We've got orders building up from packing-line builders who fit out feed mills, fertilizer stores and cement works. They want a floor-mounted palletizing robot arm that comes with its bag gripper: it takes filled sacks of up to 50 kg off a roller conveyor and stacks them on pallets. They compare offers line by line, so it should sit in the middle of the market on price. Plan on 300 a year.

It has to carry 130 kg, gripper included, at 3,255 mm from its turning axis. It should stack to 1.6 m above the floor on pallets between 1.4 and 2.6 m out, and do about 500 sacks an hour. Conveyors and pallets may stand anywhere round it, so it needs a full turn, with a hard stop that keeps the cables from winding up if the controls fail. The conveyor's rollers are at 91 mm centres with 30 mm gaps. The foot must stand inside a 1 m square, though plugs may stick out behind. Keep it under 2 tonnes complete, so the mill's own truck can set it down. There is 400 V three-phase and air at 6 bar on site.

The halls are dusty and run two shifts. If power or air goes, neither the arm nor the sack may come down. After a motor change, a fitter must be able to find the old zero again without teaching every pallet afresh. We're a machine builder: we buy in castings and weld, turn and mill ourselves. We can't grind gear teeth, and our boring head only reaches 150 mm into a part. The control cabinet is a separate job.

**Design reasoning**

**What the loads come to**

The gripper should weigh about 45 kg, so with a 50 kg sack it stays well inside the 130 kg. The hard cases are the full load at full reach, a full-speed swing there, and a control failure during that swing. At 135°/s and 3.255 m, a 50 kg sack pulls outward with 50 × 2.356² × 3.255 = 903 N.

**Keeping the sack level**

A sack needs three movements and a turn about the vertical. A six-axis arm would need two more drives near the wrist, where every kilogram costs most. A gantry could do the job, but a full circle of 3,255 mm needs a frame 6.5 m wide. I choose four driven axes and two parallelograms. The turret, lower arm, rear link and elbow housing form the first. The housing, forearm, upper rod and wrist form the second. The tool face then always looks down.

A parallelogram fails when its links line up. The lower one's short side runs 470 back and 190 up. Over a lean from −50° to +90° it stays 18° and 22° from that position; a level short side would reach it at +90°. The upper short side, 255 forward and 195 up, keeps 22° at both ends of the forearm's range.

**Reach and height**

With lower arm and forearm level, the reach is 150 + 1,240 + 165 + 1,450 + 250 = 3,255 mm.

Stack height is worst at 2.6 m out. There the lower arm leans 31° and the forearm rises 15°. The tool face is at 2,380 mm, and the opening fingers sweep 581 mm below it, which leaves 1.8 m. On the floor this would be 1.55 m, too low, so the arm stands on a welded riser of 250 mm. The riser's foot is 880 mm across.

**Holding the shoulder up**

Everything beyond the lower arm's top pivot, about 420 kg with the load, acts at 1.24 m when the arm is level: 5.1 kN m before the arm's own weight. The shoulder drive gives 4.19 kN m continuously, so it needs help.

A counterweight 470 mm behind the shoulder would need about 850 kg to give 3.9 kN m, and would break the 2-tonne limit. A spring balancer does it instead: two nested coil springs in a can, pulling with 14 to 30 kN. At 90° of lean, 30 kN acts at 131 mm and gives 3.9 kN m. I estimate the worst remaining load at 4.11 kN m, at 58° of lean.

The balancer pulls outside the arm's two supports. A self-aligning roller bearing, 80 × 140 × 40, therefore carries the side away from the reducer.

**Four drives**

Cycloidal reducers carry the tilting loads in their own bearings.

- **Turret:** 5 kW, 3,130 N m rated, 7,840 peak. A gear pair of 142 and 38 teeth ahead of a hollow reducer gives 133:1 and leaves the middle free for cables.
- **Shoulder:** 5 kW at 155:1; 31.8 × 155 × 0.85 = 4,190 N m.
- **Elbow:** 5 kW at 128:1, held to the reducer's 3,130 N m. Load and wrist take (130 + 41) × 9.81 × 1.45 = 2,430 N m; with the forearm I estimate 2,830.
- **Flange:** 2 kW at 57:1, 310 N m.

The elbow drive sits at the elbow. Driving it from the shoulder would take some 70 kg off the arm's top, but would add another crank and rod. The 5 kW motors' brakes hold 45 N m, so the shoulder's gives 45 × 155 = 6,980 N m.

We cannot grind teeth, so the turret's gear pair is tempered 42CrMo4, hobbed last on its ground seats.

**A full turn with a hard stop**

A fixed stop would take a few degrees off each end. This one swings 30° either way on a 36 mm post, so the turret's dog passes the centre line before the stop lands on milled lugs. The drive's peak puts 7,840 / 0.41 = 19.1 kN on the dog. In a crash the dog's S355 tongue bends and is then replaced.

**Castings**

At 300 a year a pattern pays, and a die-casting tool for parts this large does not. Base, turret, lower arm, rear link and elbow housing are sand-cast ductile iron. Forearm, upper rod and wrist are A356-T6, because the elbow has only 300 N m to spare, or 21 kg at the wrist. Walls have draft, and most machined faces carry 3 mm of stock.

The top pivot's eye is 262 mm wide, beyond our boring head. Seats that face apart are bored in two clampings, on datums cut in the first. The linkage's six passive pivots run on paired tapered roller bearings behind lip seals, against the dust. Pins and sleeves are turned and ground; covers and brackets are laser-cut sheet.

**Jaws that pass between rollers**

Suction cups lose their grip on dusty, porous sacks, so two jaws reach under the sack. Each has nine fingers, cut and bent from 6 mm stainless sheet, at 91 mm pitch. They narrow to 16 mm and leave 7 mm on each side in the rollers' gaps. The fingers sit on sawn slotted profiles, and a plywood plate presses the sack from above.

The swing puts 903 N on the outer jaw, about 265 mm below its shaft: 240 N m. A 63 mm cylinder at 6 bar gives 1,870 N × 78.5 mm = 147 N m, too little alone. Its end lock adds 2,000 N, or 157 N m. Jaw shafts run in oil-filled bushes.

**Cables, air and grease**

Nine cables and the air hose rise through a fixed tube of 96 mm bore. One clip below the base's floor and one on the turret take the twist, so no plug is pulled. The harness then climbs the rear link and runs inside the forearm. Motor and signal plugs differ in size and cannot be swapped. A battery outside the panel keeps the encoders alive while the cabinet is off. Each reducer's grease room has an inlet and an outlet.

**Assembly and service**

Reducer, centre gear, turret, base and tube are joined first, and the harness is drawn through while the underside is open. This unit goes on the riser's dowels. Lower arm, elbow, link, forearm, wrist and rod follow. The balancer is closed in a press, and two M12 jack screws hold its plunger while it is pinned. The gripper goes on whole. Each axis has a pair of 6 mm reamed holes to set its encoder again.

**Check against the brief**

- **130 kg at 3,255 mm:** the reach is met, the load is to be tested. On estimated masses the shoulder works at 98 % of its rating and the elbow at 90 %, so a slightly heavy casting or a soft spring would use up the shoulder's margin. The first castings must be weighed and the springs' pull measured; if the shoulder then passes 4,190 N m, the balancer needs stronger springs.
- **Stack of 1.6 m, 1.4 to 2.6 m out:** met for height, 1.8 m at the worst place. The lowest layer close in is to be tested, since the elbow's fold is limited by the shoulder's angle.
- **500 sacks an hour (7.2 s each):** to be tested; the planned moves add up to 6.1 s.
- **Full turn:** met, ±180°, with only about 0.3° left before the hard stop.
- **Hard stop:** missed until the tongue is stronger, and then to be tested. A full-speed crash brings about 9.5 kJ. The tongue, brake and friction take about 7.5 kJ by 45° of bend and 10 kJ by 60°, where the dog would leave the stop. There is next to no margin. Before release the tongue must be made stronger but, for the full turn's sake, no wider where it meets the stop, so that the full 9.5 kJ is taken by 45° and the last 15° stay in reserve; post, lugs, dowels and the arm's bearings must then be worked out again for the higher force.
- **Rollers:** met, 7 mm each side.
- **Foot in 1 m:** met, 880 mm.
- **Under 2 tonnes:** met, 1,575 kg estimated.
- **400 V and 6 bar:** met: the motors are made for 400 V, and the cylinders' forces are worked out at 6 bar.
- **Power loss:** met at rest: the brakes hold the arm, with 6,980 N m against 4,110 at the shoulder and 45 × 128 = 5,760 against 2,830 at the elbow, and the gripper's valves are detented, so the jaws stay shut. A stop from full speed is to be tested.
- **Air loss:** met at rest, where half the sack, even lifted at 0.5 g under the press, asks about 65 N m of the lock's 157; missed in a full-speed swing. The lock alone is short of 240, and a burst hose could empty a cylinder before the arm stands still. Each jaw cylinder therefore has a pilot-operated non-return valve in its closing port, which traps the air, and the pressure switch must stop the arm. Air and lock hold 147 + 157 = 304 N m together, but the swing and the lifted sack ask 240 + 65 = 305. The jaws need 80 mm cylinders, which give 237 N m at 6 bar and, with the same 157 from a lock, 394; posts, levers, jaw shafts and beam stops must be worked out again for them, and the swing then tested. Before work on a jaw, the fitter lets the trapped air out by the valve's hand vent.
- **Dust, two shifts:** to be tested for dust; the life of reducers, bearings and balancer springs at this duty isn't shown, and must be worked out first.
- **Finding zero again:** to be tested on the reamed holes.
- **Mid-market price:** not costed.

Other weak spots: the springs must be shot-peened and preset, and may have a finite life if a program leans to either end in every cycle. The shut jaws leave about 320 mm between the finger knees, so wide sacks need a trial. The buyers must tell us their widest sack; if it jams, longer beams must set the jaws further apart. The bearing blocks and the cylinder posts hold by friction in the profile slots, which also needs a test. If they slipped, a jaw could run off its beams with the sack, so a 12 mm aluminium plate, screwed on each beam end, stops a block after 3 mm and a post after 4. The model doesn't yet have the two changes needed before release: it still has the weaker tongue and the 63 mm jaw cylinders.

design.py (build123d, millimetres) builds the pieces and their assembly, and ends with product, the parts list, where each made piece names the folder of its shop programs. Its other words: bodies: what moves as one, the first standing still; joins: how the copies of a body hold; joints: a tree, each at 0 in the pose drawn; stops: copies that meet at the end of a range; loops: pins that close a linkage; couples: gears, screws, belts and cables; springs: their two ends; cables: drawn only; order: each copy with the way it comes from, and how far; show: about six seconds of the product at work; stands: false if it is held, hung or bolted down; mounted: what a wall, door or bench holds; yearly: how many are made in a year; spec: the ratings, loads, sizes and flows of such a product; drives: what moves each axis; tools: tool points with their payload; unit: two parts of one bought reducer or screw. Part 1 of 5:

FILE: design.py
"""Four-axis palletizing robot, 130 kg at 3255 reach, on a riser, with a pneumatic finger gripper for sacks."""

import functools
import math
from collections import defaultdict, namedtuple
from contextlib import contextmanager

from build123d import *


# ---------------------------------------------------------------- skeleton
RISER_H = 250
SHOULDER = (150, 660)  # forward of axis 1, above the mounting face
ARM_L, FOREARM_L = 1240, 1450
LINK_OFFSET = (-470, 190)  # short side of the lower parallelogram
ELBOW_OFFSET = (165, 270)  # axis 3 from the lower arm's top pivot
ROD_OFFSET = (255, 195)  # short side of the upper parallelogram
FLANGE_X, FLANGE_Z = 250, -240  # tool face from the wrist pivot
BALANCER_FOOT, BALANCER_TOP, BALANCER_Y = (54, 122), (57, 795), -325  # from the shoulder: on the turret, on the arm
BASE_TURN, ARM_LEAN, FOREARM_DIP, GRIPPER_TURN, JAW_OPEN = -24, -18.4, 21.5, -17, 30
STOCK = 3  # machining stock on castings
DRAFT = 1  # degrees
LEAD_IN = 1  # chamfer at the mouth of a bore
SLIP = 0.04  # off the shaft, where it is pushed in by hand
PRESS = 0.04  # on the shaft, where it is pressed in
TIGHT = 0.02  # seats of bearings (m5 and N7) and of dowels; a ring that floats has as much play

NEAR, FAR, UP, DOWN, FRONT, BACK = (0, -1, 0), (0, 1, 0), (0, 0, 1), (0, 0, -1), (1, 0, 0), (-1, 0, 0)
PITCH = {3: 0.5, 4: 0.7, 5: 0.8, 6: 1, 8: 1.25, 10: 1.5, 12: 1.75, 16: 2, 20: 2.5, 24: 2}  # M24 is the fine thread of the rod end
CORE_HOLE = {3: 2.5, 4: 3.3, 5: 4.2, 6: 5, 8: 6.8, 10: 8.5, 12: 10.2, 16: 14, 20: 17.5, 24: 22}
CLEARANCE = {3: 3.4, 4: 4.5, 5: 5.5, 6: 6.6, 8: 9, 10: 11, 12: 13.5, 16: 17.5, 20: 22}
COUNTERBORE = {5: 10, 6: 11, 8: 15, 10: 18, 12: 20, 16: 26, 20: 33}
SCREW_HEAD = {3: (5.5, 2.5), 4: (7, 3), 5: (8.5, 4), 6: (10, 5), 8: (13, 6), 10: (16, 8), 12: (18, 10), 16: (24, 14), 20: (30, 17)}  # ISO 4762: head, key
TOOLING_D = 8  # holes by which castings are screwed to the machine's plate
DATUM_D = 10  # reamed with the seats of one side; they take the pins on which a casting lies while the other side is bored
ZERO_D = 6  # each axis has a pair of reamed holes, which take a pin or a gauge at its zero, to set the encoder again
GREASE_WAY = 8  # through the carriers of axes 1 and 4, so that new grease crosses the reducer


# ---------------------------------------------------------------- places
def on(x, y, z, way=UP):
    """A place whose z axis points out of the work."""
    return Location(Plane((x, y, z), FAR if way[0] else FRONT, way))


def circle_of(place, pcd, count, phase=0):
    return [place * Rot(0, 0, phase + 360 * k / count) * Pos(pcd / 2, 0, 0) for k in range(count)]


def lifted(places, z):
    return [p * Pos(0, 0, z) for p in places]


def within(frame, places):
    return [frame * p for p in places]


def taper(length):
    """What the draft takes off a wall over this length."""
    return length * math.tan(math.radians(DRAFT))


def polar(r, angle):
    return r * math.cos(math.radians(angle)), r * math.sin(math.radians(angle))


# ---------------------------------------------------------------- sketches and bodies
Round = namedtuple("Round", "x y r")  # in an outline: the arc about this centre


def outline(*corners, inset=0.0):
    """A face from corners, anticlockwise: (x, y), (x, y, fillet radius) or Round(centre and radius)."""
    spots = [(Vector(c[0], c[1]), c.r if isinstance(c, Round) else 0) for c in corners]
    lines = []
    for (p, r), (q, s) in zip(spots, spots[1:] + spots[:1]):
        way = (q - p).normalized().rotate(Axis.Z, math.degrees(math.asin((r - s) / (q - p).length)))
        out = Vector(way.Y, -way.X)
        lines.append((p + out * (r - inset), q + out * (s - inset), way, out))
    turns = []
    for c, (centre, r), (_, end, u, m), (start, _, v, n) in zip(corners, spots, lines[-1:] + lines, lines):
        angle = math.atan2(u.cross(v).Z, u.dot(v))
        if r:
            turns.append((end, centre + m.rotate(Axis.Z, math.degrees(angle) % 360 / 2) * (r - inset), start))
            continue
        tip, radius = centre - (m + n) * (inset / (1 + m.dot(n))), c[2] if len(c) > 2 else 0
        if not radius:
            turns.append((tip, None, tip))
            continue
        radius = max(radius - math.copysign(1, angle) * inset, 2 if inset else radius)
        leg = radius * math.tan(abs(angle) / 2)
        turns.append((tip - u * leg, tip + (v - u).normalized() * (math.hypot(radius, leg) - radius), tip + v * leg))
    edges = []
    for (a, middle, b), following in zip(turns, turns[1:] + turns[:1]):
        edges += [Edge.make_three_point_arc(a, middle, b)] if middle is not None else []
        edges += [Edge.make_line(b, following[0])] if (b - following[0]).length > 1e-6 else []
    return Face(Wire(edges))


def box(x0, x1, y0, y1, r=0):
    return [(x0, y0, r), (x1, y0, r), (x1, y1, r), (x0, y1, r)]


def octagon(half, flat, r=0):
    quarter = [(half, flat), (flat, half)]
    return [(x * c - y * s, x * s + y * c, r) for c, s in ((1, 0), (0, 1), (-1, 0), (0, -1)) for x, y in quarter]


PLANES = {"x": lambda at: Plane.YZ.offset(at), "y": lambda at: Plane.XZ.offset(-at), "z": lambda at: Plane.XY.offset(at)}


def slab(corners, axis, low, high, edge=0, parting=None, draft=DRAFT, inset=0.0):
    """An outline drawn out along an axis, with draft from the parting if there is one; edge rounds both ends, or (low end, high end)."""
    if parting is None:
        body = Solid.extrude(PLANES[axis](low) * outline(*corners, inset=inset), Vector(**{axis.upper(): high - low}))
    else:
        levels = [low, *([parting] if low < parting < high else []), high]
        body = Solid.make_loft([PLANES[axis](at) * outline(*corners, inset=inset + abs(at - parting) * math.tan(math.radians(draft))).outer_wire() for at in levels], ruled=True)
    for radius, end in zip(edge if isinstance(edge, tuple) else (edge, edge), (0, -1)):
        if radius:
            body = body.fillet(radius, body.faces().sort_by(getattr(Axis, axis.upper()))[end].edges())
    return body


def drum(place, d, low, high, draft=0):
    """A cylinder about a place's z axis; with draft it narrows toward high."""
    if draft:
        return place * Solid.make_cone(d / 2, d / 2 - (high - low) * math.tan(math.radians(draft)), high - low, Plane.XY.offset(low))
    return place * Solid.make_cylinder(d / 2, high - low, Plane.XY.offset(low))


def chamfered(section):
    """The points (r, z) of a turned section whose corners are (d, z) or (d, z, chamfer)."""
    points, out = [Vector(c[0] / 2, c[1]) for c in section], []
    for c, p, before, after in zip(section, points, points[-1:] + points, points[1:] + points[:1]):
        out += [p + (q - p).normalized() * c[2] for q in (before, after)] if len(c) > 2 else [p]
    return [(round(p.X, 4), round(p.Y, 4)) for p in out]


def half_section(section):
    return Plane.XZ * outline(*chamfered(section))


def revolved(corners, place=Location()):
    """A body of revolution from an outline of (r, z, fillet radius)."""
    return place * Solid.revolve(Plane.XZ * outline(*corners), 360, Axis.Z)


def bobbin(place, d, low, high, edge=0):
    """A cylinder that is d across at the parting, where the place lies, and has draft both ways."""
    return revolved([(0, low), (d / 2 + taper(low), low, edge), (d / 2, 0), (d / 2 - taper(high), high, edge), (0, high)], place)


def cove(start, end, along, r):
    """The blend in a square corner from start to end; along lies in one of its two faces, and the other is a quarter turn on."""
    way = Vector(end) - Vector(start)
    return Solid.extrude(Plane(start, along, way) * outline((-1, -1), (r + 6, -1), (0.4, 0.4, r), (-1, r + 6)), way)


def strip(points, t, radius):
    """The section of bent sheet: points run along one face, the metal lies to their left; a point's third number is its own inner radius."""
    p = [Vector(*q[:2]) for q in points]
    ways = [(b - a).normalized() for a, b in zip(p, p[1:])]
    under, over = [], []
    for q, r, u, v in zip(p, [(*q, radius)[2] for q in points], ways[:1] + ways, ways + ways[-1:]):
        m, n, turn = Vector(-u.Y, u.X), Vector(-v.Y, v.X), u.cross(v).Z
        top = q + (m + n) * (t / (1 + m.dot(n)))
        radii = (0, 0) if abs(turn) < 1e-6 else (r + t, r) if turn > 0 else (r, r + t)
        under.append((q.X, q.Y, radii[0]))
        over.append((top.X, top.Y, radii[1]))
    return under + over[::-1]


# ---------------------------------------------------------------- machined features
Cut = namedtuple("Cut", "kind at d depth more", defaults=[0])  # more: a face's inner diameter, a flat's height, a bore's lead-in, a fork's width, a slot's travel, a thread's drilled depth


def faced(at, d, inner=0, rise=STOCK):
    return [Cut("face", at, d, rise, inner)]


def rim_faced(at, d, inner):
    """What lies inside the ring stays."""
    return [Cut("rim", at, d, STOCK, inner)]


def back_faced(at, d, inner):
    """With a lead-in at 30 degrees, over which an O-ring slides."""
    return [Cut("back face", at, d, STOCK, inner), Cut("back lead", at, inner, 2 * LEAD_IN)]


def flattened(at, width, height):
    return [Cut("flat", at, width, STOCK, height)]


def bored(at, d, depth, lead=True):
    return [Cut("bore", at, d, depth, lead)]


def line_bored(near, far, d, near_depth, far_depth):
    """Two ears bored in line, from the near one's outer face to the far one's."""
    width = (near.position - far.position).length
    return [Cut("line", near, d, near_depth, width), Cut("line", far, d, far_depth, -width)]


def drilled(places, d, depth):
    return [Cut("drill", p, d, depth) for p in places]


def reamed(places, d, depth):
    return [Cut("ream", p, d, depth) for p in places]


def slot_milled(at, d, depth, travel):
    """Longer by travel along the place's x."""
    return [Cut("slot", at, d, depth, travel)]


def sunk(places, d, depth):
    return [Cut("sink", p, d, depth) for p in places]


def tapped(places, size, depth, drill=0):
    return [Cut("tap", p, size, depth, drill or depth + 3 * PITCH[size]) for p in places]


def cleared(places, size, depth, head=0):
    """Clearance holes through depth, counterbored for the head."""
    return drilled(places, CLEARANCE[size], depth + 1) + (sunk(places, COUNTERBORE[size], head) if head else [])


def cutter(c):
    r, point = c.d / 2, math.tan(math.radians(31))
    if c.kind in ("face", "back face"):
        return drum(c.at, c.d, 0, c.depth + 0.5)
    if c.kind == "rim":
        return revolved(box(c.more / 2, r, 0, c.depth + 0.5), c.at)
    if c.kind == "slot":
        return c.at * slab([Round(c.more / 2, 0, r), Round(-c.more / 2, 0, r)], "z", -c.depth, 1)
    if c.kind == "flat":
        return c.at * slab(box(-r, r, -c.more / 2, c.more / 2), "z", 0, c.depth + 0.5)
    if c.kind == "back lead":
        side = [(0, -c.depth * math.sqrt(3)), (r, -c.depth * math.sqrt(3)), (r + c.depth, 0), (0, 0)]
    elif c.kind in ("bore", "line") and c.more:
        side = [(0, -c.depth), (r, -c.depth), (r, -LEAD_IN), (r + LEAD_IN, 0), (0, 0)]
    elif c.kind == "tap":
        core = CORE_HOLE[c.d] / 2
        side = [(0, -c.more - core * point), (core, -c.more), (core, -c.depth), (r, -c.depth), (r, 1), (0, 1)]
    else:
        side = [(0, -c.depth - r * point * (c.kind in ("drill", "ream"))), (r, -c.depth), (r, 1), (0, 1)]
    return revolved(side, c.at)


def machine(cuts):
    """Takes the features off the part that is being built: faces, then bores, then holes."""
    for kinds in (("face", "rim", "back face"), ("flat",), ("bore", "slot"), ("line", "back lead"), ("sink",), ("drill", "ream", "tap")):
        if tools := [cutter(c) for c in cuts if c.kind in kinds]:
            add(tools, mode=Mode.SUBTRACT)


def turned(section, cuts=()):
    with BuildPart() as piece:
        revolve(half_section(section), Axis.Z)
        machine(cuts)
    return piece.part


def plate(corners, t, windows=(), cuts=()):
    """Cut from sheet. windows: outlines, or (x, y, d) for round holes."""
    with BuildPart() as piece:
        extrude(outline(*corners), t, dir=UP)
        if windows:
            add([drum(Pos(w[0], w[1]), w[2], -1, t + 1) if isinstance(w, tuple) else slab(w, "z", -1, t + 1) for w in windows], mode=Mode.SUBTRACT)
        machine(cuts)
    return piece.part


def finished(casting, cuts):
    with BuildPart() as piece:
        add(casting)
        machine(cuts)
    return piece.part


def sleeve_section(bore, outside, length, edge=0.5):
    return [(bore, 0, edge), (outside, 0, edge), (outside, length, edge), (bore, length, edge)]


# ---------------------------------------------------------------- drives
Reducer = namedtuple("Reducer", "name ratio flange_d body_d carrier_d bore flange height case_bolts carrier_bolts gears grams")
# flange: from and to, above the output face; bolts: (circle, count, size, phase); gears: (centre radius, radius, underside)
RV1 = Reducer("hollow cycloidal reducer RV-320C-35.61", -35.61, 440, 380, 330, 138, (40, 85), 125, (410, 16, 12, 0), (250, 12, 16, 15), None, (30000, 44000, 4000))
RV2 = Reducer("cycloidal reducer RV-450E-155", 155, 370, 320, 290, 40, (65, 105), 140, (345, 24, 12, 7.5), (240, 12, 16, 15), (62, 48, 119), (22000, 43000, 900))
RV3 = Reducer("cycloidal reducer RV-320E-129", 128, 325, 280, 245, 50, (52, 92), 125, (300, 16, 12, 10), (160, 12, 16, 15), (62, 48, 104), (15500, 28200, 950))
RV4 = Reducer("cycloidal reducer RV-80E-57", 57, 222, 190, 160, 30, (44, 64), 84, (204, 16, 8, 11.25), (135, 6, 10, 30), (42, 31, 66), (4400, 8400, 300))
RV2_SEAT = 80  # its carrier bolts pass through, and their heads sit this far from the output face
RV4_PILOT = (62, 5)
GREASE_WAYS, RV4_DOWEL = {RV1: polar(107, 180), RV4: polar(42, 60)}, (67.5, 0)
DIAMOND_D, DIAMOND_L, DIAMOND_LAND, DIAMOND_SHANK = 10, 10, 2.5, (6, 9)  # DIN 6321 form C, in the last carrier's dowel hole: its head, and the shank's diameter and length
SLEEVE_BOLTS, SLEEVE_TOP = (172, 6, 8, 0), 129  # on axis 1's hollow input gear

Motor = namedtuple("Motor", "name square corner_d pilot pcd bolt shaft shaft_l end_thread key flange_t lengths socket grams")
# end_thread: (size, depth) in the shaft; key: (width, top from the axis); lengths: to the end of the stator, the brake, the encoder; socket: its thread
LARGE = Motor("AC servomotor 5 kW 400 V 31.8 N m with 24 V brake of 45 N m, absolute encoder and oil seal", 180, 230, 114.3, 200, 12, 35, 79, (10, 22), (10, 20.5), 18, (180, 225, 262), 40, (15500, 6500, 4200, 600))
SMALL = Motor("AC servomotor 2 kW 400 V 6.4 N m with 24 V brake, absolute encoder and oil seal", 130, 160, 110, 145, 8, 22, 45, (8, 19), (6, 13.5), 12, (122, 156, 188), 23, (5200, 2000, 1500, 400))
PILOT_L, ENCODER_SOCKET, SOCKET_THREAD_L = 5, 20, 10
MOTOR_PLUGS = {LARGE.socket: (46, 80), SMALL.socket: (28, 60), ENCODER_SOCKET: (24, 45)}  # by their threads: across the coupling nut, length
GEAR_SCREWS = {RV2: (45, 19), RV3: (190, 17), RV4: (30, 12)}  # through the input gear: length, and how much of it is in the shaft


def bolts_of(place, pattern):
    pcd, count, _, phase = pattern
    return circle_of(place, pcd, count, phase)


def motor_bolts(place, motor):
    return circle_of(place, motor.pcd, 4, 45)


def make_reducer_case(rv):
    (low, high), inner, top = rv.flange, rv.carrier_d + 1, rv.height
    ring = top - 12
    with BuildPart() as case:
        revolve(half_section([(inner + 14, 8 if rv is not RV4 else 4), (rv.body_d, 8 if rv is not RV4 else 4, 1), (rv.body_d, low), (rv.flange_d, low, 1), (rv.flange_d, high, 1), (rv.body_d - SLIP, high),
                              (rv.body_d - SLIP, ring - 2), (rv.body_d - 5, ring - 2), (rv.body_d - 5, ring + 2), (rv.body_d - SLIP, ring + 2), (rv.body_d - SLIP, top, 1.5), (inner, top),
                              (inner, top * 0.55), (inner - 8, top * 0.55), (inner - 8, top * 0.35), (inner, top * 0.35), (inner, 18), (inner + 14, 18)]), Axis.Z)
        machine(cleared(bolts_of(Pos(0, 0, high), rv.case_bolts), rv.case_bolts[2], high - low))
    return case.part


def make_reducer_seal(rv):
    return turned([(d, z + 10) for d, z in lip_section(rv.carrier_d, rv.carrier_d + 15, 8)])


def carrier_threads(rv):
    return bolts_of(on(0, 0, 0, DOWN), rv.carrier_bolts), rv.carrier_bolts[2], 2 * rv.carrier_bolts[2]


def make_reducer_carrier(rv):
    """The output, with the three spur gears on its cranks."""
    d, h = rv.carrier_d, rv.height
    top = rv.gears[2] - 3 if rv.gears else h - 12
    mouth = {RV2: [(0, 20), (0, 0)], RV4: [(0, 12), (0, RV4_PILOT[1]), (RV4_PILOT[0], RV4_PILOT[1]), (RV4_PILOT[0], 0, 0.5)]}.get(rv, [(rv.bore, 0)])
    with BuildPart() as carrier:
        revolve(half_section([*mouth, (d - SLIP, 0, 1), (d - SLIP, h * 0.35 - 0.1), (d - 8, h * 0.35 - 0.1), (d - 8, h * 0.55 + 0.1), (d, h * 0.55 + 0.1), (d, top), (rv.bore, top),
                              *([(rv.bore, mouth[0][1])] if len(mouth) > 1 else [])]), Axis.Z)
        if rv.gears:
            centre, radius, under = rv.gears
            for crank in circle_of(Location(), 2 * centre, 3):
                add([drum(crank, radius * 0.55, top - 1, h - 3), drum(crank, 2 * radius, under, h - 7), drum(crank, radius * 0.7, h - 8, h - 5.5)])
        if rv is RV2:
            machine(cleared(bolts_of(Pos(0, 0, top), rv.carrier_bolts), 16, top, top - RV2_SEAT))
        else:
            machine(tapped(*carrier_threads(rv)))
        if rv in GREASE_WAYS:
            add(drum(Pos(*GREASE_WAYS[rv]), GREASE_WAY, -1, top), mode=Mode.SUBTRACT)
        if rv is RV4:
            machine(reamed([on(*RV4_DOWEL, 0, DOWN)], DIAMOND_D + TIGHT, 14))
    return carrier.part


def gear_screw_seat(rv, motor):
    """Below the motor's flange."""
    length, engaged = GEAR_SCREWS[rv]
    return motor.shaft_l + length - engaged


def make_input_gear(rv, motor, face):
    """Keyed on the motor's shaft and screwed to its end."""
    centre, radius, under = rv.gears
    way, d = math.copysign(1, face), 2 * (centre - radius) - 1
    mouth, floor = face - way * (PILOT_L + 2), face - way * motor.shaft_l
    with BuildPart() as gear:
        add(drum(Location(), motor.shaft + 18, *sorted((mouth, floor - way * 4))))
        add(drum(Location(), d, *sorted((floor, under - 2 if way > 0 else rv.height - 5))))
        size, seat = motor.end_thread[0], face - way * gear_screw_seat(rv, motor)
        add([drum(Location(), CLEARANCE[size], *sorted((face, seat - way))), drum(Location(), SCREW_HEAD[size][0] + 1, *sorted((seat, seat - way * 20)))], mode=Mode.SUBTRACT)
        add([drum(Location(), motor.shaft, *sorted((face, floor))), slab(box(0, motor.key[1] + 0.3, -motor.key[0] / 2, motor.key[0] / 2), "z", *sorted((face, floor)))], mode=Mode.SUBTRACT)
    return gear.part


def make_input_sleeve():
    """Axis 1's hollow input gear, on which the centre gear is screwed. Its teeth are"""
    return turned([(116, 60), (RV1.bore - 1, 60), (RV1.bore - 1, RV1.height - 11), (196, RV1.height - 11), (196, SLEEVE_TOP), (150 - SLIP, SLEEVE_TOP), (150 - SLIP, SLEEVE_TOP + 4, 0.5), (116, SLEEVE_TOP + 4)],
                  tapped(bolts_of(Pos(0, 0, SLEEVE_TOP), SLEEVE_BOLTS), 8, 16))


def power_socket(m):
    return on(0, m.square / 2 + 14, m.lengths[0] - m.socket / 2 - 2, FAR)


def signal_socket(m):
    return on(0, m.square * 0.3 + 15, m.lengths[1] + 14, FAR)


def make_motor_stator(m):
    half, length = m.square / 2, m.lengths[0]
    with BuildPart() as stator:
        extrude(outline(*box(-half, half, -half, half)), m.flange_t, dir=UP)
        add(drum(Location(), m.corner_d, 0, m.flange_t), mode=Mode.INTERSECT)
        add(slab(octagon(half - 1, half * 0.36, 6), "z", m.flange_t, length))
        add(drum(Location(), m.pilot - SLIP, -PILOT_L, 0))
        add(drum(power_socket(m), m.socket, -16, 0))
        add([drum(Location(), m.square * 0.56 + 1, 24, length - 14), drum(Location(), m.shaft + 5.1, -PILOT_L, length)], mode=Mode.SUBTRACT)
        machine(cleared(motor_bolts(Pos(0, 0, m.flange_t), m), m.bolt, m.flange_t))
    return stator.part


def make_motor_rotor(m):
    with BuildPart() as rotor:
        revolve(half_section([(0, -m.shaft_l), (m.shaft, -m.shaft_l, 1), (m.shaft, -PILOT_L - 2), (m.shaft + 5, -PILOT_L - 2), (m.shaft + 5, 24.2), (m.square * 0.56, 24.2), (m.square * 0.56, m.lengths[0] - 14.2),
                              (m.shaft + 5, m.lengths[0] - 14.2), (m.shaft + 5, m.lengths[0] + 12), (m.square * 0.6, m.lengths[0] + 12), (m.square * 0.6, m.lengths[0] + 18), (10, m.lengths[0] + 18),
                              (10, m.lengths[1] + 12), (44, m.lengths[1] + 12), (44, m.lengths[1] + 14), (0, m.lengths[1] + 14)]), Axis.Z)  # with the brake's disc and the encoder's
        add(slab(box(0, m.key[1], -m.key[0] / 2, m.key[0] / 2), "z", 3 - m.shaft_l, -PILOT_L - 6))  # DIN 6885 key
        machine(tapped([on(0, 0, -m.shaft_l, DOWN)], *m.end_thread))
    return rotor.part


def make_motor_brake(m):
    low, high = m.lengths[:2]
    return turned([(m.square * 0.6 + 2, low), (m.square - 14, low), (m.square - 14, high, 3), (11, high), (11, low + 18.3), (m.square * 0.6 + 2, low + 18.3)])


def make_motor_encoder(m):
    low, high = m.lengths[1:]
    with BuildPart() as encoder:
        revolve(half_section([(50, low), (m.square * 0.6, low), (m.square * 0.6, high, 5), (0, high), (0, low + 15), (50, low + 15)]), Axis.Z)
        add(drum(signal_socket(m), ENCODER_SOCKET, -18, 0))
    return encoder.part


def make_motor_plug(thread):
    """Keyed; its coupling nut screws on the socket."""
    d, length = MOTOR_PLUGS[thread]
    return turned([(0, 0), (thread, 0), (thread, -SOCKET_THREAD_L), (d, -SOCKET_THREAD_L, 0.5), (d, 12, 1), (d - 5, 12), (d - 5, length - 14, 2), (d - 11, length - 14), (d - 11, length, 1), (0, length)])


# ---------------------------------------------------------------- bearings and pivots
Bearing = namedtuple("Bearing", "name bore d width land grams")  # land: outside of the inner ring
# The balancer pulls outside the shoulder's two supports: at full reach this bearing takes up to 66 kN, a quarter of its static rating of 270. It aligns itself.
SHOULDER_BEARING = Bearing("sealed spherical roller bearing BS2-2216-2RS 80x140x40", 80, 140, 40, 102, 2400)
GEAR_BEARING = Bearing("ball bearing 61828", 140, 175, 18, 152, 850)

Pivot = namedtuple("Pivot", "bearing step seal_w cap_d cap_t screws seat eye sleeve_l spigot shim_d draw_screw")
# screws: (circle, count, size, phase); seat: y under the cap; eye: y of its two faces; spigot: (d, length) into the sleeve; shim_d: None where a spacer lies between the cones; draw_screw: (size, length)
TOP_PIVOT = Pivot(Bearing("tapered roller bearing 32014", 70, 110, 25, 90, 850), 85, 12, 150, 8, (128, 8, 10, 0), -372, (-331, -69), 53, (50, 22), 62, (16, 40))
LINK_PIVOT = Pivot(Bearing("tapered roller bearing 32010", 50, 80, 20, 65, 370), 60, 8, 124, 12, (98, 4, 8, 0), -256, (-234, -124), 40, (36, 13), 45, (12, 35))
WRIST_PIVOT = LINK_PIVOT._replace(cap_d=112, screws=(95, 6, 6, 0), seat=-88, eye=(-62, 62))
ROD_PIVOT = Pivot(Bearing("tapered roller bearing 32005", 25, 47, 15, 36, 110), 32, 6, 68, 8, (52, 4, 5, 45), -122, (-105, -55), 30, (18, 9), None, (8, 25))
FORK_GAP = 4  # each side of an eye
RELIEF, RELIEF_RAMP = 1, 2  # off a pin's diameter between its two seats, and the slope at each end


def raceway(b, play=0.0):
    """From the outer face inward: a cone in a tapered roller bearing, a groove in the others."""
    if "tapered" in b.name:
        return [(b.land + 3 + play, 0), (b.land - 5 + play, b.width)]
    return [(b.land + play - 4 * (k == 2), b.width * k / 4) for k in range(5)]


def make_inner_ring(b):
    return turned([(b.bore, 0, 0.5), *raceway(b), (b.bore, b.width, 0.5)])


def make_outer_ring(b):
    """With its rollers or balls"""
    with BuildPart() as ring:
        revolve(half_section([(b.d, 0, 0.5), (b.d, b.width, 0.5), *raceway(b, 0.04)[::-1]]), Axis.Z)
        add([drum(Location(), b.d - b.width / 2.5, z, z + 1.5) for z in (0, b.width - 1.5)], mode=Mode.SUBTRACT)
    return ring.part


def lip_section(shaft, d, width):
    return [(shaft + 1, 0), (d, 0), (d, width), (d - 4, width), (d - 4, 2), (shaft + 4, 2), (shaft + 4, width - 1), (shaft - 0.9, width - 1), (shaft - 0.9, width - 2.5), (shaft + 1, width - 3.5)]


def make_lip_seal(shaft, d, width):
    return turned(lip_section(shaft, d, width))


def pin_levels(p):
    """Below the cap's underside: the shoulder on the near bearing, and the far bearing's outer face."""
    return p.seat - p.eye[0] - p.seal_w - 1, p.seat - p.eye[1] + p.seal_w + 1


def pin_relief(p):
    """From the far cone's seat, which slides (g6), to the near cone's, which is tight (m5)."""
    (shoulder, far), b = pin_levels(p), p.bearing
    low, high = far + b.width, shoulder - b.width
    return [(b.bore - TIGHT, low), (b.bore - RELIEF, low + RELIEF_RAMP), (b.bore - RELIEF, high - RELIEF_RAMP), (b.bore + TIGHT, high)]


def pin_section(p):
    """It goes through both cones by hand, and is drawn the last width of a cone. The far cone stays free to follow the shim or spacer."""
    shoulder, far = pin_levels(p)
    end, (spigot, spigot_l), bore = far + 1, p.spigot, p.bearing.bore
    return [(0, end - spigot_l), (spigot - SLIP, end - spigot_l, 1), (spigot - SLIP, end), (bore - TIGHT, end, 1), *pin_relief(p), (bore + TIGHT, shoulder),
            (p.step - SLIP, shoulder, 1), (p.step - SLIP, 0), (p.cap_d, 0, 0.5), (p.cap_d, p.cap_t, 1), (0, p.cap_t)]


def cap_sink(p):
    return 0 if p is TOP_PIVOT else p.screws[2] + 0.5


def pin_cuts(p):
    top, end = Pos(0, 0, p.cap_t), pin_levels(p)[1] + 1 - p.spigot[1]
    jacks = tapped(circle_of(top, p.screws[0], 2, 112.5), 6, p.cap_t + 3) if p is TOP_PIVOT else tapped([top], 10, 14) if p is LINK_PIVOT else []  # to draw the pin
    return cleared(bolts_of(top, p.screws), p.screws[2], p.cap_t, cap_sink(p)) + jacks + tapped([on(0, 0, end, DOWN)], p.draw_screw[0], p.draw_screw[1] - 4)


def make_pivot_pin(p):
    """The cap that shows is the pin's flange."""
    return turned(pin_section(p), pin_cuts(p))


def draw_sleeve_section(p):
    size, seat = p.draw_screw[0], p.sleeve_l - p.draw_screw[0] - 1
    return [(p.spigot[0], 0, 0.5), (p.step - SLIP, 0, 1), (p.step - SLIP, p.sleeve_l, 1), (COUNTERBORE[size], p.sleeve_l, 0.5), (COUNTERBORE[size], seat), (CLEARANCE[size], seat), (CLEARANCE[size], p.spigot[1] + 1), (p.spigot[0], p.spigot[1] + 1)]


def make_draw_sleeve(p):
    """Slides in the far ear, and is screwed tight on the shim, or on the cones and their spacer, which sets the preload of the two bearings."""
    return turned(draw_sleeve_section(p))


def make_shim(p):
    """DIN 988; its thickness is chosen at assembly."""
    return turned([(p.spigot[0] + 0.1, 0), (p.shim_d - 0.2, 0), (p.shim_d - 0.2, 1), (p.spigot[0] + 0.1, 1)])


def cone_spacer_section(p):
    """Its collar keeps it near the middle of the eye until the pin is in."""
    b = p.bearing
    length, bore, face, collar = p.eye[1] - p.eye[0] - 2 * (p.seal_w + 1 + b.width), b.bore + 0.5, raceway(b)[-1][0], b.d - 2 * STOCK - 1
    return [(bore, 0, 0.3), (face, 0), (face, length / 3), (collar, length / 3, 0.3), (collar, 2 * length / 3, 0.3), (face, 2 * length / 3), (face, length), (bore, length, 0.3)]


def make_cone_spacer(p):
    """Between the two cones, ground to the length that sets their preload. Through it the sleeve backs the tight cone while the pin is drawn in"""
    return turned(cone_spacer_section(p))


def eye_cuts(p, x, z):
    depth = p.seal_w + 1 + p.bearing.width
    return bored(on(x, p.eye[0], z, NEAR), p.bearing.d - TIGHT, depth) + bored(on(x, p.eye[1], z, FAR), p.bearing.d - TIGHT, depth)


def eye_faces(p, x, z):
    return [on(x, y, z, way) for y, way in zip(p.eye, (NEAR, FAR))]


def eye_pad(face, d):
    """Stock on an eye's face. It is faced off with the seat of that side, and the casting lies on the near one while the far seat is bored."""
    return drum(face, d, -1, STOCK, DRAFT)


def eye_core(p, x, z, past=1):
    return drum(on(x, 0, z, FAR), p.bearing.d - 2 * STOCK, p.eye[0] - past, p.eye[1] + past)


def fork_cuts(p, x, z, far_face, rise=STOCK):
    seat, near_t = on(x, p.seat, z, NEAR), p.eye[0] - FORK_GAP - p.seat
    size = p.screws[2]
    return (faced(seat, p.cap_d + 2, p.step - 2 * STOCK, rise) + line_bored(seat, on(x, far_face, z, FAR), p.step, near_t + 1.5, far_face - p.eye[1] - FORK_GAP + 1.5)
            + tapped(bolts_of(seat, p.screws), size, 2 * size if near_t > 3 * size else near_t + 2.5 * PITCH[size]))


def fork_core(p, x, z, low, high):
    r, (near, far) = p.step / 2 - STOCK, p.eye
    return revolved([(0, low), (r - taper(near - low), low), (r, near), (r, far), (r - taper(high - far), high), (0, high)], on(x, 0, z, FAR))


def fork_gap(p, corners):
    """Between the two ears; its core has draft from the middle."""
    low, high = p.eye[0] - FORK_GAP, p.eye[1] + FORK_GAP
    return slab(corners, "y", low, high, parting=(low + high) / 2, inset=-taper((high - low) / 2))


def make_pivot_seal(p):
    return make_lip_seal(p.step, p.bearing.d, p.seal_w)


# ---------------------------------------------------------------- riser and base
RISER_FOOT, RISER_FOOT_T, RISER_TOP_T, RISER_WALL_T = 440, 20, 22, 12  # half width and plates
RISER_HOLE, RISER_LAND = 480, 550  # the top is faced after welding, but for a land under the base's hollow, by which it is held
RISER_HALF, RISER_FLAT = 360, 262  # the octagon inside the walls
ANCHORS = [(sx * x, sy * y) for x, y in ((200, 408), (408, 200)) for sx in (1, -1) for sy in (1, -1)]
BASE_HALF, BASE_FLAT, FOOT_T, PILLAR_HALF, POCKET_TOP = 380, 275, 30, 155, 105
DRUM_R, DRUM_TOP, DRUM_WALL = 372, 364, 12
RV1_Z, HUB_UNDER = 185, 140  # the carrier's seat, and the seat of its bolts
REAR_X, REAR_HALF, REAR_TOP = -485, 165, 222
REAR_WINDOW = (135, 35, 192)  # half width, from, to
BASE_BOLTS = [(sx * x, sy * y) for x, y in ((250, 345), (345, 250)) for sx in (1, -1) for sy in (1, -1)]  # eight M20
BASE_DOWELS = [(297, 297), (-297, -297)]  # two of 16 in the riser. The base has a hole for one and a slot for the other, and goes back on them without teaching
DOWEL_TRAVEL = 4
BASE_PARTING, WALL_R, FLOOR_Z = 26, (280, 302), (180, 168)  # the wall under the floor; the floor's top at the hub and at that wall
SOLE_RELIEF, PLATE_FLATS = (95, 6), (210, 217)  # half width and height, under the pillars; angles round the drum
SWING_X, SWING_Z, SWING_T, SWING_HALF, SWING_ANGLE = -462, 245, 40, 9, 30  # the swinging stop that lets axis 1 make a full turn
SWING_NECK, SWING_L, SWING_FLARE = 54, 83, 17  # past its neck it widens, so that the dog meets a face only 13 degrees out of square
LUG_FROM, LUG_TO, LUG_TOP_Z = 36, 61, 287  # along the stop: it lies on milled iron right behind the dog, and can swing no further
POST_PILOT, POST_PILOT_L, POST_D = 30, 30, 36
CLIP_BAND, CLIP_TAB, CLIP_W, CLAMP_POST_D, CLAMP_POST_L = 3.5, 3, 20, 15, 35
AXIS1_BUNDLE = 44  # nine cables and the air hose
PANEL_SCREWS = [(y, z) for y in (-150, 150) for z in (24, 112, 203)]
HOOD_SCREWS = [(-466, y) for y in (-115, 115)]
TUBE_D, TUBE_BORE, TUBE_TOP, TUBE_BOLTS = 110, 96, 410, (160, 4, 8, 45)
TUBE_SEAL, TUBE_BUSH_D, TUBE_BUSH_L = (TUBE_D, 130, 12), 98, 16
EARTH = on(-385, 0, 165, BACK)  # inside the connector box
BASE_TOOLING = [polar(235, a) for a in (45, 135, 225, 315)]
ZERO1 = (362, 0)
GREASE1 = on(*GREASE_WAYS[RV1], HUB_UNDER, DOWN)  # a tube joins it to the nipple on the connector panel; the outlet is in the turret's deck


def clip_centre(d):
    """Of a harness clip, from its screw: aside, and up from its seat."""
    return d / 2 + CLIP_BAND + 9, d / 2 + CLIP_BAND


def drum_side(angle, z):
    """A place on the base's drafted drum."""
    return Rot(0, 0, angle) * on(DRUM_R - taper(z - POCKET_TOP), 0, z, FRONT) * Rot(-DRAFT, 0, 0)


DRAIN, DRUM_SCREW = drum_side(270, 131), drum_side(222, 116)  # the first empties the gutter under the reducer's seal
BASE_CLIP = on(-235, -clip_centre(AXIS1_BUNDLE)[0], HUB_UNDER - 1, DOWN) * Rot(0, 0, -90)  # the harness's fixed end, under the floor


def lug_faces(side):
    """Where the stop's neck and its flare land; both places lie in the corner between the two."""
    corner = Pos(SWING_X, 0, (SWING_Z + LUG_TOP_Z + 1) / 2) * Rot(0, 0, side * SWING_ANGLE) * Pos(SWING_NECK, side * SWING_HALF)
    return [corner * Rot(0, 0, side * turn) * on(0, 0, 0, (0, -side, 0)) for turn in (0, SWING_FLARE)]


def make_riser_foot():
    return plate(octagon(RISER_FOOT, 290, 20), RISER_FOOT_T, [(0, 0, 640)] + [(*xy, 22) for xy in ANCHORS])


RISER_TOP_CUTS = (rim_faced(Pos(0, 0, RISER_TOP_T), 2 * (BASE_HALF + 110), RISER_LAND) + drilled(circle_of(Pos(0, 0, RISER_TOP_T + STOCK), 514, 4, 45), TOOLING_D, RISER_TOP_T + STOCK + 1)
                  + tapped([Pos(x, y, RISER_TOP_T) for x, y in BASE_BOLTS], 20, RISER_TOP_T + 6) + reamed([Pos(x, y, RISER_TOP_T) for x, y in BASE_DOWELS], 16 - TIGHT, 16))


def riser_top_blank():
    return plate(octagon(BASE_HALF + 12, BASE_FLAT + 6, 10), RISER_TOP_T + STOCK, [(0, 0, RISER_HOLE)])


def make_riser_top():
    """The robot's mounting face, flat within 0.2."""
    return finished(riser_top_blank(), RISER_TOP_CUTS)


def make_riser_wall():
    """Four stand as a square under the base's four pillars."""
    return plate(box(-RISER_FLAT, RISER_FLAT, 0, RISER_H - RISER_FOOT_T - RISER_TOP_T), RISER_WALL_T)


def make_riser_corner():
    half = math.floor((RISER_HALF - RISER_FLAT) / math.sqrt(2))
    return plate(box(-half, half, 0, RISER_H - RISER_FOOT_T - RISER_TOP_T), RISER_WALL_T)


def base_hollow():
    """Under the floor."""
    return revolved([(0, -50), (WALL_R[0] + 3, -50), (WALL_R[0] - 2, HUB_UNDER - STOCK, 20), (0, HUB_UNDER - STOCK)])


def base_way():
    """The cables' way through the connector box."""
    half, low, high = REAR_WINDOW
    return slab(box(-half, half, low, high, 14), "x", REAR_X - 1, -385, parting=REAR_X - 1).fuse(slab(box(-half + 15, half - 15, low + 3, 112, 14), "x", -400, -220, parting=-400))

@functools.cache
def base_casting():
    top_r = DRUM_R - taper(DRUM_TOP - POCKET_TOP)
    inner, wall = top_r - DRUM_WALL, WALL_R[1]
    neck, flare = lug_faces(1)
    nose = [(place * Pos(along, 0, STOCK)).position for place, along in ((neck, LUG_FROM - SWING_NECK), (neck, 0.5), (flare, LUG_TO - SWING_NECK))]
    lug = [*((p.X, p.Y, r) for p, r in zip(nose, (3, 6, 3))), (-411, 80, 60), (-390, REAR_HALF - 7, 4), (-446, REAR_HALF - 7, 4), (-446, 52, 20)]
    with BuildPart() as base:
        add(slab(octagon(BASE_HALF, BASE_FLAT, 12), "z", -STOCK, FOOT_T, (0, 3.5), BASE_PARTING))
        add(revolved([(0, FOOT_T), (wall + 10, FOOT_T), (wall, FOOT_T + 10, 12), (wall, POCKET_TOP, 10), (DRUM_R, POCKET_TOP, 4), (top_r, DRUM_TOP + STOCK), (0, DRUM_TOP + STOCK)]))
        pillars = slab(box(-BASE_HALF + 1, BASE_HALF - 1, -PILLAR_HALF, PILLAR_HALF, 8), "z", 10, 118, (0, 5), BASE_PARTING).cut(slab(box(-360, 360, FOOT_T, POCKET_TOP, 8), "y", -200, 200))
        add([pillars, Rot(0, 0, 90) * pillars])  # between the four bolt pockets; the floor cables pass behind them
        add(slab(box(REAR_X - 20, -270, -REAR_HALF, REAR_HALF), "z", -STOCK, REAR_TOP, (0, 3), BASE_PARTING).split(Plane.YZ.offset(REAR_X)))  # connector box
        add([drum(Pos(SWING_X, 0), 45, REAR_TOP - 5, SWING_Z + STOCK, DRAFT), slab([Round(SWING_X, 0, 20), (-422, -50, 4), (-422, 50, 4)], "z", REAR_TOP - 5, SWING_Z - 5, (0, 2), REAR_TOP - 5)])
        stop_lug = slab(lug, "z", REAR_TOP - 5, LUG_TOP_Z, parting=REAR_TOP - 5, inset=-taper(SWING_Z - REAR_TOP + 5))
        add([stop_lug, stop_lug.mirror(Plane.XZ)])
        add(revolved([(0, RV1_Z + 4), (174, RV1_Z + 4, 3), (178, FLOOR_Z[0], 6), (wall - 2, FLOOR_Z[1], 14), (wall + 8, POCKET_TOP + 15, 10), (inner - taper(DRUM_TOP - POCKET_TOP), POCKET_TOP + 15, 14), (inner, DRUM_TOP + STOCK + 1), (0, DRUM_TOP + STOCK + 1)]), mode=Mode.SUBTRACT)
        add([base_hollow(), drum(on(0, 0, RV1_Z + 5, DOWN), TUBE_D + 4 - 2 * STOCK + 1, 0, 60, DRAFT)], mode=Mode.SUBTRACT)
        add(base_way(), mode=Mode.SUBTRACT)
        for turn in (0, 90, 270):
            add(Rot(0, 0, turn) * slab([(-SOLE_RELIEF[0] - 2, -5), (SOLE_RELIEF[0] + 2, -5), (*SOLE_RELIEF, 3), (-SOLE_RELIEF[0], SOLE_RELIEF[1], 3)], "x", 250, BASE_HALF + 1), mode=Mode.SUBTRACT)
        add([drum_side(angle, 166) * slab(box(-18, 18, -44, 44, 4), "z", -3, 2) for angle in PLATE_FLATS], mode=Mode.SUBTRACT)  # flats for the rating plates
    return base.part


BASE_CUTS = (
    [Cut("sole", on(0, 0, 0, DOWN), 2 * abs(REAR_X) + 70, STOCK)]
    + faced(on(0, 0, HUB_UNDER, DOWN), 290, TUBE_D - 6) + bored(on(0, 0, HUB_UNDER, DOWN), TUBE_D + 4, RV1_Z - HUB_UNDER + 1)
    + bored(on(0, 0, RV1_Z + 4), RV1.carrier_d, 4) + bored(on(0, 0, RV1_Z), *TUBE_SEAL[1:]) + rim_faced(on(0, 0, DRUM_TOP), 2 * DRUM_R, 2 * (DRUM_R - 2 * DRUM_WALL))
    + faced(on(SWING_X, 0, SWING_Z), 46) + bored(on(SWING_X, 0, SWING_Z), POST_PILOT, POST_PILOT_L + 1)
    + [c for side in (1, -1) for place, along, width in zip(lug_faces(side), (-8, 3), (26, 14)) for c in flattened(place * Pos(along, 0), width, LUG_TOP_Z + 1 - SWING_Z)]
    + sunk([BASE_CLIP * Pos(0, 0, 2)], 18, 2) + tapped([BASE_CLIP], 6, 15)
    + drilled([on(x, y, FLOOR_Z[0]) for x, y in BASE_TOOLING], TOOLING_D, FLOOR_Z[0] - HUB_UNDER + 5)
    + cleared(bolts_of(on(0, 0, HUB_UNDER, DOWN), RV1.carrier_bolts), 16, RV1_Z - HUB_UNDER)
    + tapped(bolts_of(on(0, 0, HUB_UNDER, DOWN), TUBE_BOLTS), 8, 16) + tapped([GREASE1], 12, 18, RV1_Z - HUB_UNDER + 1)
    + drilled([on(x, y, 0, DOWN) for x, y in BASE_BOLTS], 22, FOOT_T + 1) + sunk([on(x, y, FOOT_T) for x, y in BASE_BOLTS], 36, 2)
    + reamed([on(*BASE_DOWELS[0], 0, DOWN)], 16 + TIGHT, 19) + slot_milled(on(*BASE_DOWELS[1], 0, DOWN) * Rot(0, 0, -45), 16 + SLIP, 19, DOWEL_TRAVEL) + reamed([on(*ZERO1, DRUM_TOP)], ZERO_D, 15)
    + tapped([on(REAR_X, y, z, BACK) for y, z in PANEL_SCREWS], 6, 12) + tapped([on(x, y, REAR_TOP) for x, y in HOOD_SCREWS], 6, 12)
    + tapped([on(SWING_X, 0, SWING_Z - POST_PILOT_L - 1)], 12, 26) + tapped([DRAIN], 10, 24) + tapped([DRUM_SCREW], 6, 12) + tapped([drum_side(angle, 135) for angle in (-3, 3)], 5, 8)
    + tapped([on(x, taper(92 - BASE_PARTING) + 1 - BASE_HALF, 92, NEAR) for x in (-26, 26)], 5, 8) + tapped([on(-458, taper(z - BASE_PARTING) - REAR_HALF, z, NEAR) for z in (112, 188)], 6, 10) + tapped([EARTH], 6, 13)
)


def make_base():
    with BuildPart() as base:
        add(base_casting())
        split(bisect_by=Plane.XY, keep=Keep.TOP)  # the mounting face
        machine(BASE_CUTS)
    return base.part


TUBE_L = TUBE_TOP - HUB_UNDER
TUBE_SECTION = [(TUBE_BUSH_D, -10, 0.5), (184, -10, 1), (184, 0), (TUBE_D + 3.8, 0), (TUBE_D + 3.8, 12, 1), (TUBE_D, 12), (TUBE_D, TUBE_L, 1.5), (TUBE_BUSH_D, TUBE_L, 0.5),
                (TUBE_BUSH_D, TUBE_L - TUBE_BUSH_L - 1), (TUBE_BORE, TUBE_L - TUBE_BUSH_L - 1), (TUBE_BORE, TUBE_BUSH_L - 9), (TUBE_BUSH_D, TUBE_BUSH_L - 9)]
TUBE_BUSH_SECTION = [(86, -TUBE_BUSH_L, 2), (TUBE_BUSH_D + 0.1, -TUBE_BUSH_L, 1), (TUBE_BUSH_D + 0.1, 0), (TUBE_D - 2, 0), (TUBE_D - 2, 6, 1), (98, 6), (91, 4), (87.5, 0.5), (86, -4)]
TUBE_CUTS = cleared(bolts_of(on(0, 0, -10, DOWN), TUBE_BOLTS), 8, 10)


def make_cable_tube():
    """Stands still in axis 1, and keeps the harness off the gears"""
    return turned(TUBE_SECTION, TUBE_CUTS)


def make_tube_bush():
    """In each end of the tube, so that the harness meets no steel edge"""
    return turned(TUBE_BUSH_SECTION)


_flank = [(32, SWING_HALF, 11), (SWING_NECK, SWING_HALF), (SWING_L, SWING_HALF + (SWING_L - SWING_NECK) * math.tan(math.radians(SWING_FLARE)), 2)]
SWING_OUTLINE = [Round(0, 0, 24), *((x, -y, *r) for x, y, *r in _flank), *_flank[::-1]]
SWING_CUTS = bored(Pos(0, 0, SWING_T), POST_D, SWING_T + 1)
SWING_POST_SECTION = [(13.5, -POST_PILOT_L), (POST_PILOT - TIGHT, -POST_PILOT_L, 1), (POST_PILOT - TIGHT, 0), (POST_D - 0.1, 0, 0.5), (POST_D - 0.1, SWING_T + 0.4), (44, SWING_T + 0.4), (44, SWING_T + 5, 0.5), (13.5, SWING_T + 5)]


def make_swing_stop():
    return plate(SWING_OUTLINE, SWING_T, cuts=SWING_CUTS)


def make_swing_post():
    return turned(SWING_POST_SECTION)


# The controller's limits stop axis 1 in service. The dog overlaps the stop by 28, and holds 100 kN, five times the drive's peak. In a crash its tongue
# bends at the root, under 130 kN: 45 degrees take 6 kJ, and brake and friction 1.5 more, of the 9.5 that the rated load brings at full speed and reach. It is then replaced.
DOG_X, DOG_Z, DOG_T, DOG_HALF, DOG_HEAD, DOG_SCREWS, DOG_DOWELS = 381, 389, 30, 85, 23, (-26, 26), (-62, 62)
TONGUE_END, TONGUE_HALF, TONGUE_ROOT, DOG_PAD_H, DOG_PAD_T = SWING_Z + 3 - DOG_Z, 13, (24, -44), 36, 4
DOG_CUTS = cleared([Pos(y, 0, DOG_T) for y in DOG_SCREWS], 16, DOG_T) + drilled([Pos(y, 0, DOG_T) for y in DOG_DOWELS], 20.5, DOG_T + 1)  # the dowels take the shear, and have play so that both enter


def make_stop_dog():
    side = [(TONGUE_HALF, TONGUE_END, 2), (TONGUE_HALF, TONGUE_END + SWING_T + 1, 8), (TONGUE_ROOT[0], TONGUE_END + SWING_T + 18, 10), (*TONGUE_ROOT, 14), (50, -DOG_HEAD, 14), (DOG_HALF, -DOG_HEAD, 4), (DOG_HALF, DOG_HEAD, 4)]
    return plate(side + [(-y, z, r) for y, z, r in side[::-1]], DOG_T, cuts=DOG_CUTS)


def make_dog_pad():
    """Bonded to each side of the tongue."""
    return plate(box(-DOG_T / 2, DOG_T / 2, -DOG_PAD_H / 2, DOG_PAD_H / 2, 2), DOG_PAD_T)


# The two leads have housings of different sizes (24B and 16B), so that neither goes on the other's socket.
Connector = namedtuple("Connector", "name at screws grams")  # screws: between those of the housing, along it
CONNECTORS = {
    "Motor": Connector("modular heavy-duty connector 24B 630 V, 9 contacts of 50 A, 5 of 20 A, 10 of 10 A and earth, housing and hood with locking lever", (-58, 76), 130, (340, 460)),
    "Signal": Connector("heavy-duty connector 16B 250 V, 40 contacts of 10 A and earth, housing and hood with locking lever", (74, 76), 103, (220, 320)),
}


def socket_screws(c):
    return [(y, z) for y in (-c.screws / 2, c.screws / 2) for z in (-16, 16)]


PANEL_T, AIR_PORTS, GREASE_PORT = 4, [(-116, 124), (116, 124)], (58, 128)  # the second air port is spare
BOARD_AT, BOARD_L, BOARD_W, BOARD_T, BOARD_SCREWS = (-45, 152), 100, 60, 1.6, [(x, y) for x in (-45, 45) for y in (-25, 25)]
BATTERY_AT, BATTERY_SCREWS, BATTERY_SOCKET = (80, 176), (-38, 38), (22, 176)  # outside, under the hood, so that it is changed with the cabinet on
BATTERY_PLUG, ENCODER_PLUGS, ENCODER_PLUG_Y = (40, 10), (-30, -10, 10, 30), -18
PANEL_CUTS = (tapped([Pos(*c.at, PANEL_T) * Pos(a, b) for c in CONNECTORS.values() for a, b in socket_screws(c)], 4, PANEL_T + 2)
              + tapped([Pos(BATTERY_AT[0] + a, BATTERY_AT[1], PANEL_T) for a in BATTERY_SCREWS], 4, PANEL_T + 2) + tapped([Pos(*BATTERY_SOCKET, PANEL_T)], 8, PANEL_T + 3)
              + tapped([Pos(BOARD_AT[0] + a, BOARD_AT[1] + b, PANEL_T) for a, b in BOARD_SCREWS], 3, PANEL_T + 2))


def make_connector_panel():
    windows = [box(y - length / 2 + 10, y + length / 2 - 10, z - 17, z + 17, 3) for _, (y, z), length, _ in CONNECTORS.values()]
    return plate(box(-160, 160, 12, 215, 5), PANEL_T, windows + [(y, z, 6.6) for y, z in PANEL_SCREWS] + [(y, z, 12.5) for y, z in (*AIR_PORTS, GREASE_PORT)], PANEL_CUTS)


HOOD_T, HOOD_R, HOOD_OUT, HOOD_SKIRT = 2, 2, -655, 86
HOOD_PATH = [(-REAR_HALF, -HOOD_SKIRT), (-REAR_HALF, 0), (REAR_HALF, 0), (REAR_HALF, -HOOD_SKIRT)]


def make_hood():
    """Over the plugs; its y runs forward from the box's rear face."""
    back = HOOD_OUT - REAR_X
    with BuildPart() as hood:
        add(slab(strip(HOOD_PATH, HOOD_T, HOOD_R), "y", back, -8))
        add(slab([(back - 1, -24), (back - 1, -HOOD_SKIRT - 1), (-52, -HOOD_SKIRT - 1), (back, -24)], "x", -200, 200), mode=Mode.SUBTRACT)
        add([slab([(x0, -9), (x1, -9), (x1, 34, 5), (x0, 34, 5)], "z", 0, HOOD_T) for x0, x1 in ((-155, -75), (75, 155))])
        add([drum(Pos(y, x - REAR_X), 6.6, -1, 3) for x, y in HOOD_SCREWS], mode=Mode.SUBTRACT)
    return hood.part


def make_board():
    """Feeds the four encoders from the battery while the cabinet is off"""
    return plate(box(-BOARD_L / 2, BOARD_L / 2, -BOARD_W / 2, BOARD_W / 2), BOARD_T, [(x, y, 3.2) for x, y in BOARD_SCREWS])


# ---------------------------------------------------------------- turret
DECK_R, DECK_Z, HUB_TOP, NOTCHES = 380, 400, 412, 36
RIM_UNDER = DRUM_TOP + 2  # rim and drum are each faced with their seat for the reducer
SKIRT_Z = RV1_Z + RV1.flange[1]
GEAR_MODULE, GEAR_TEETH, PINION_TEETH, GEAR_Z = 2.5, 142, 38, (318, 346)  # axis 1's first stage
MOTOR1_XY, MOTOR1_Z = polar(GEAR_MODULE * (GEAR_TEETH + PINION_TEETH) / 2, 160), 415
GEAR_BEARING_Z, TUBE_SEAL_Z = 370, 392
SIDE_Y, WALL_TOP, TURRET_BACK, BOX_FAR = -270, 665, -392, 325
CHEEK_Y, RING_R, RING_FLOOR, ROD_SLOT, ROD_END_GAP = (-405, -262), 117, -311, 50, 24
RV2_Y = 20
FAR_CHEEK_Y, FAR_RING_R = (RV2_Y + RV2.flange[0] + 40, 180), 220
TOWER_FAR, TOWER_TOP = -62, 929
RING_PAD, RING_PAD_Z = box(SHOULDER[0] - 22, SHOULDER[0] + 22, 128, 146), 882  # the casting's third foot is milled off here
LINK_FOOT = (SHOULDER[0] + LINK_OFFSET[0], SHOULDER[1] + LINK_OFFSET[1])
ROD_FOOT = (SHOULDER[0] + BALANCER_FOOT[0], SHOULDER[1] + BALANCER_FOOT[1])
STUB_BOLTS, STUB_D = (134, 6, 12, 30), 96
MOUNT2_BOLTS = (366, 12, 10, 0)
COVERS, COVER_Z, COVER_HALF = (-112, 178), 530, (116, 112)  # centres of the two rear covers
COVER_SCREWS = [(y, z) for y in (-103, 103) for z in (-92, 92)]
HARNESS_X, CLAMP_SPAN = -272, 78
TURRET_CLAMPS = [on(HARNESS_X, SIDE_Y, 578, NEAR)]
AIR_UNION, UNION_D, UNION_LEG = Pos(HARNESS_X - 11, SIDE_Y - 23, 445), 20, 32  # on the sill of the harness's window
EYEBOLTS = [on(-11, -376, WALL_TOP + taper(-376 - CHEEK_Y[0])) * Rot(DRAFT, 0, 0), on(-368, 40, WALL_TOP), on(393, 143, 646)]  # the robot's centre of mass lies between the three
STRIKE = on(330, -90, 463.5)  # the lower arm's front pad lands here, just past 90 degrees of lean
ZERO2 = (138, -36)  # from the shoulder, with the lower arm upright
ZERO_MARK = Location(Plane((303.2, CHEEK_Y[1] + 9, 624), (-taper(1), 1, 0), (1, taper(1), 3 / 175)))  # on the front of the cheek's rib
ZERO_MARK_SCREWS = (-6, 6)
DOG = on(DOG_X, 0, DOG_Z, FRONT)
BRACKET_T, BRACKET_R = 3, 3
DECK_BRACKET = Pos(0, -CLAMP_POST_L - clip_centre(AXIS1_BUNDLE)[1], HUB_TOP) * Rot(0, 0, 90)
DECK_BRACKET_PATH, DECK_BRACKET_SCREWS, DECK_CLIP = [(-34, 0), (0, 0), (0, 68)], [(-22, -8), (-22, 18)], on(0, clip_centre(AXIS1_BUNDLE)[0], 55, FRONT) * Rot(0, 0, 180)
TIE_PLATE, TIE_SCREWS = on(-262, SIDE_Y, 660, NEAR), (-34, 34)
TURRET_TOOLING_Y = [on(x, y, z, NEAR) for x, y, z in ((-262, SIDE_Y, 705), (-262, TOWER_FAR - 24, 705), (338, 123, 478), (325, 123, 515), (HARNESS_X, BOX_FAR - 16, 460))]
TRANSPORT_BOSSES = [on(x, DECK_R, z, FAR) for x, z in ((-340, 625), (-340, 440))]  # for the shipping bracket
CHEEK_CORE = drum(on(24, CHEEK_Y[1], 631, NEAR), 42, -12, 86, DRAFT)  # the heavy place behind the ring is cored out from inside
TURRET_TOOLING_Z = [polar(320, a) for a in (0, -35, 115, -155)]


def rod_slot(top=860):
    """For the balancer's rod; two bosses in it stand close to the rod end."""
    slot = slab([(95, 760), (300, 690), (300, top), (95, top)], "y", BALANCER_Y - ROD_SLOT / 2, BALANCER_Y + ROD_SLOT / 2)
    bosses = [drum(on(ROD_FOOT[0], BALANCER_Y, ROD_FOOT[1], way) * on(0, 0, ROD_SLOT, DOWN), 44, 0, ROD_SLOT - ROD_END_GAP / 2, 3) for way in (NEAR, FAR)]
    return slot.cut(drum(on(SHOULDER[0], 0, SHOULDER[1], FAR), 198, -400, -250), *bosses)
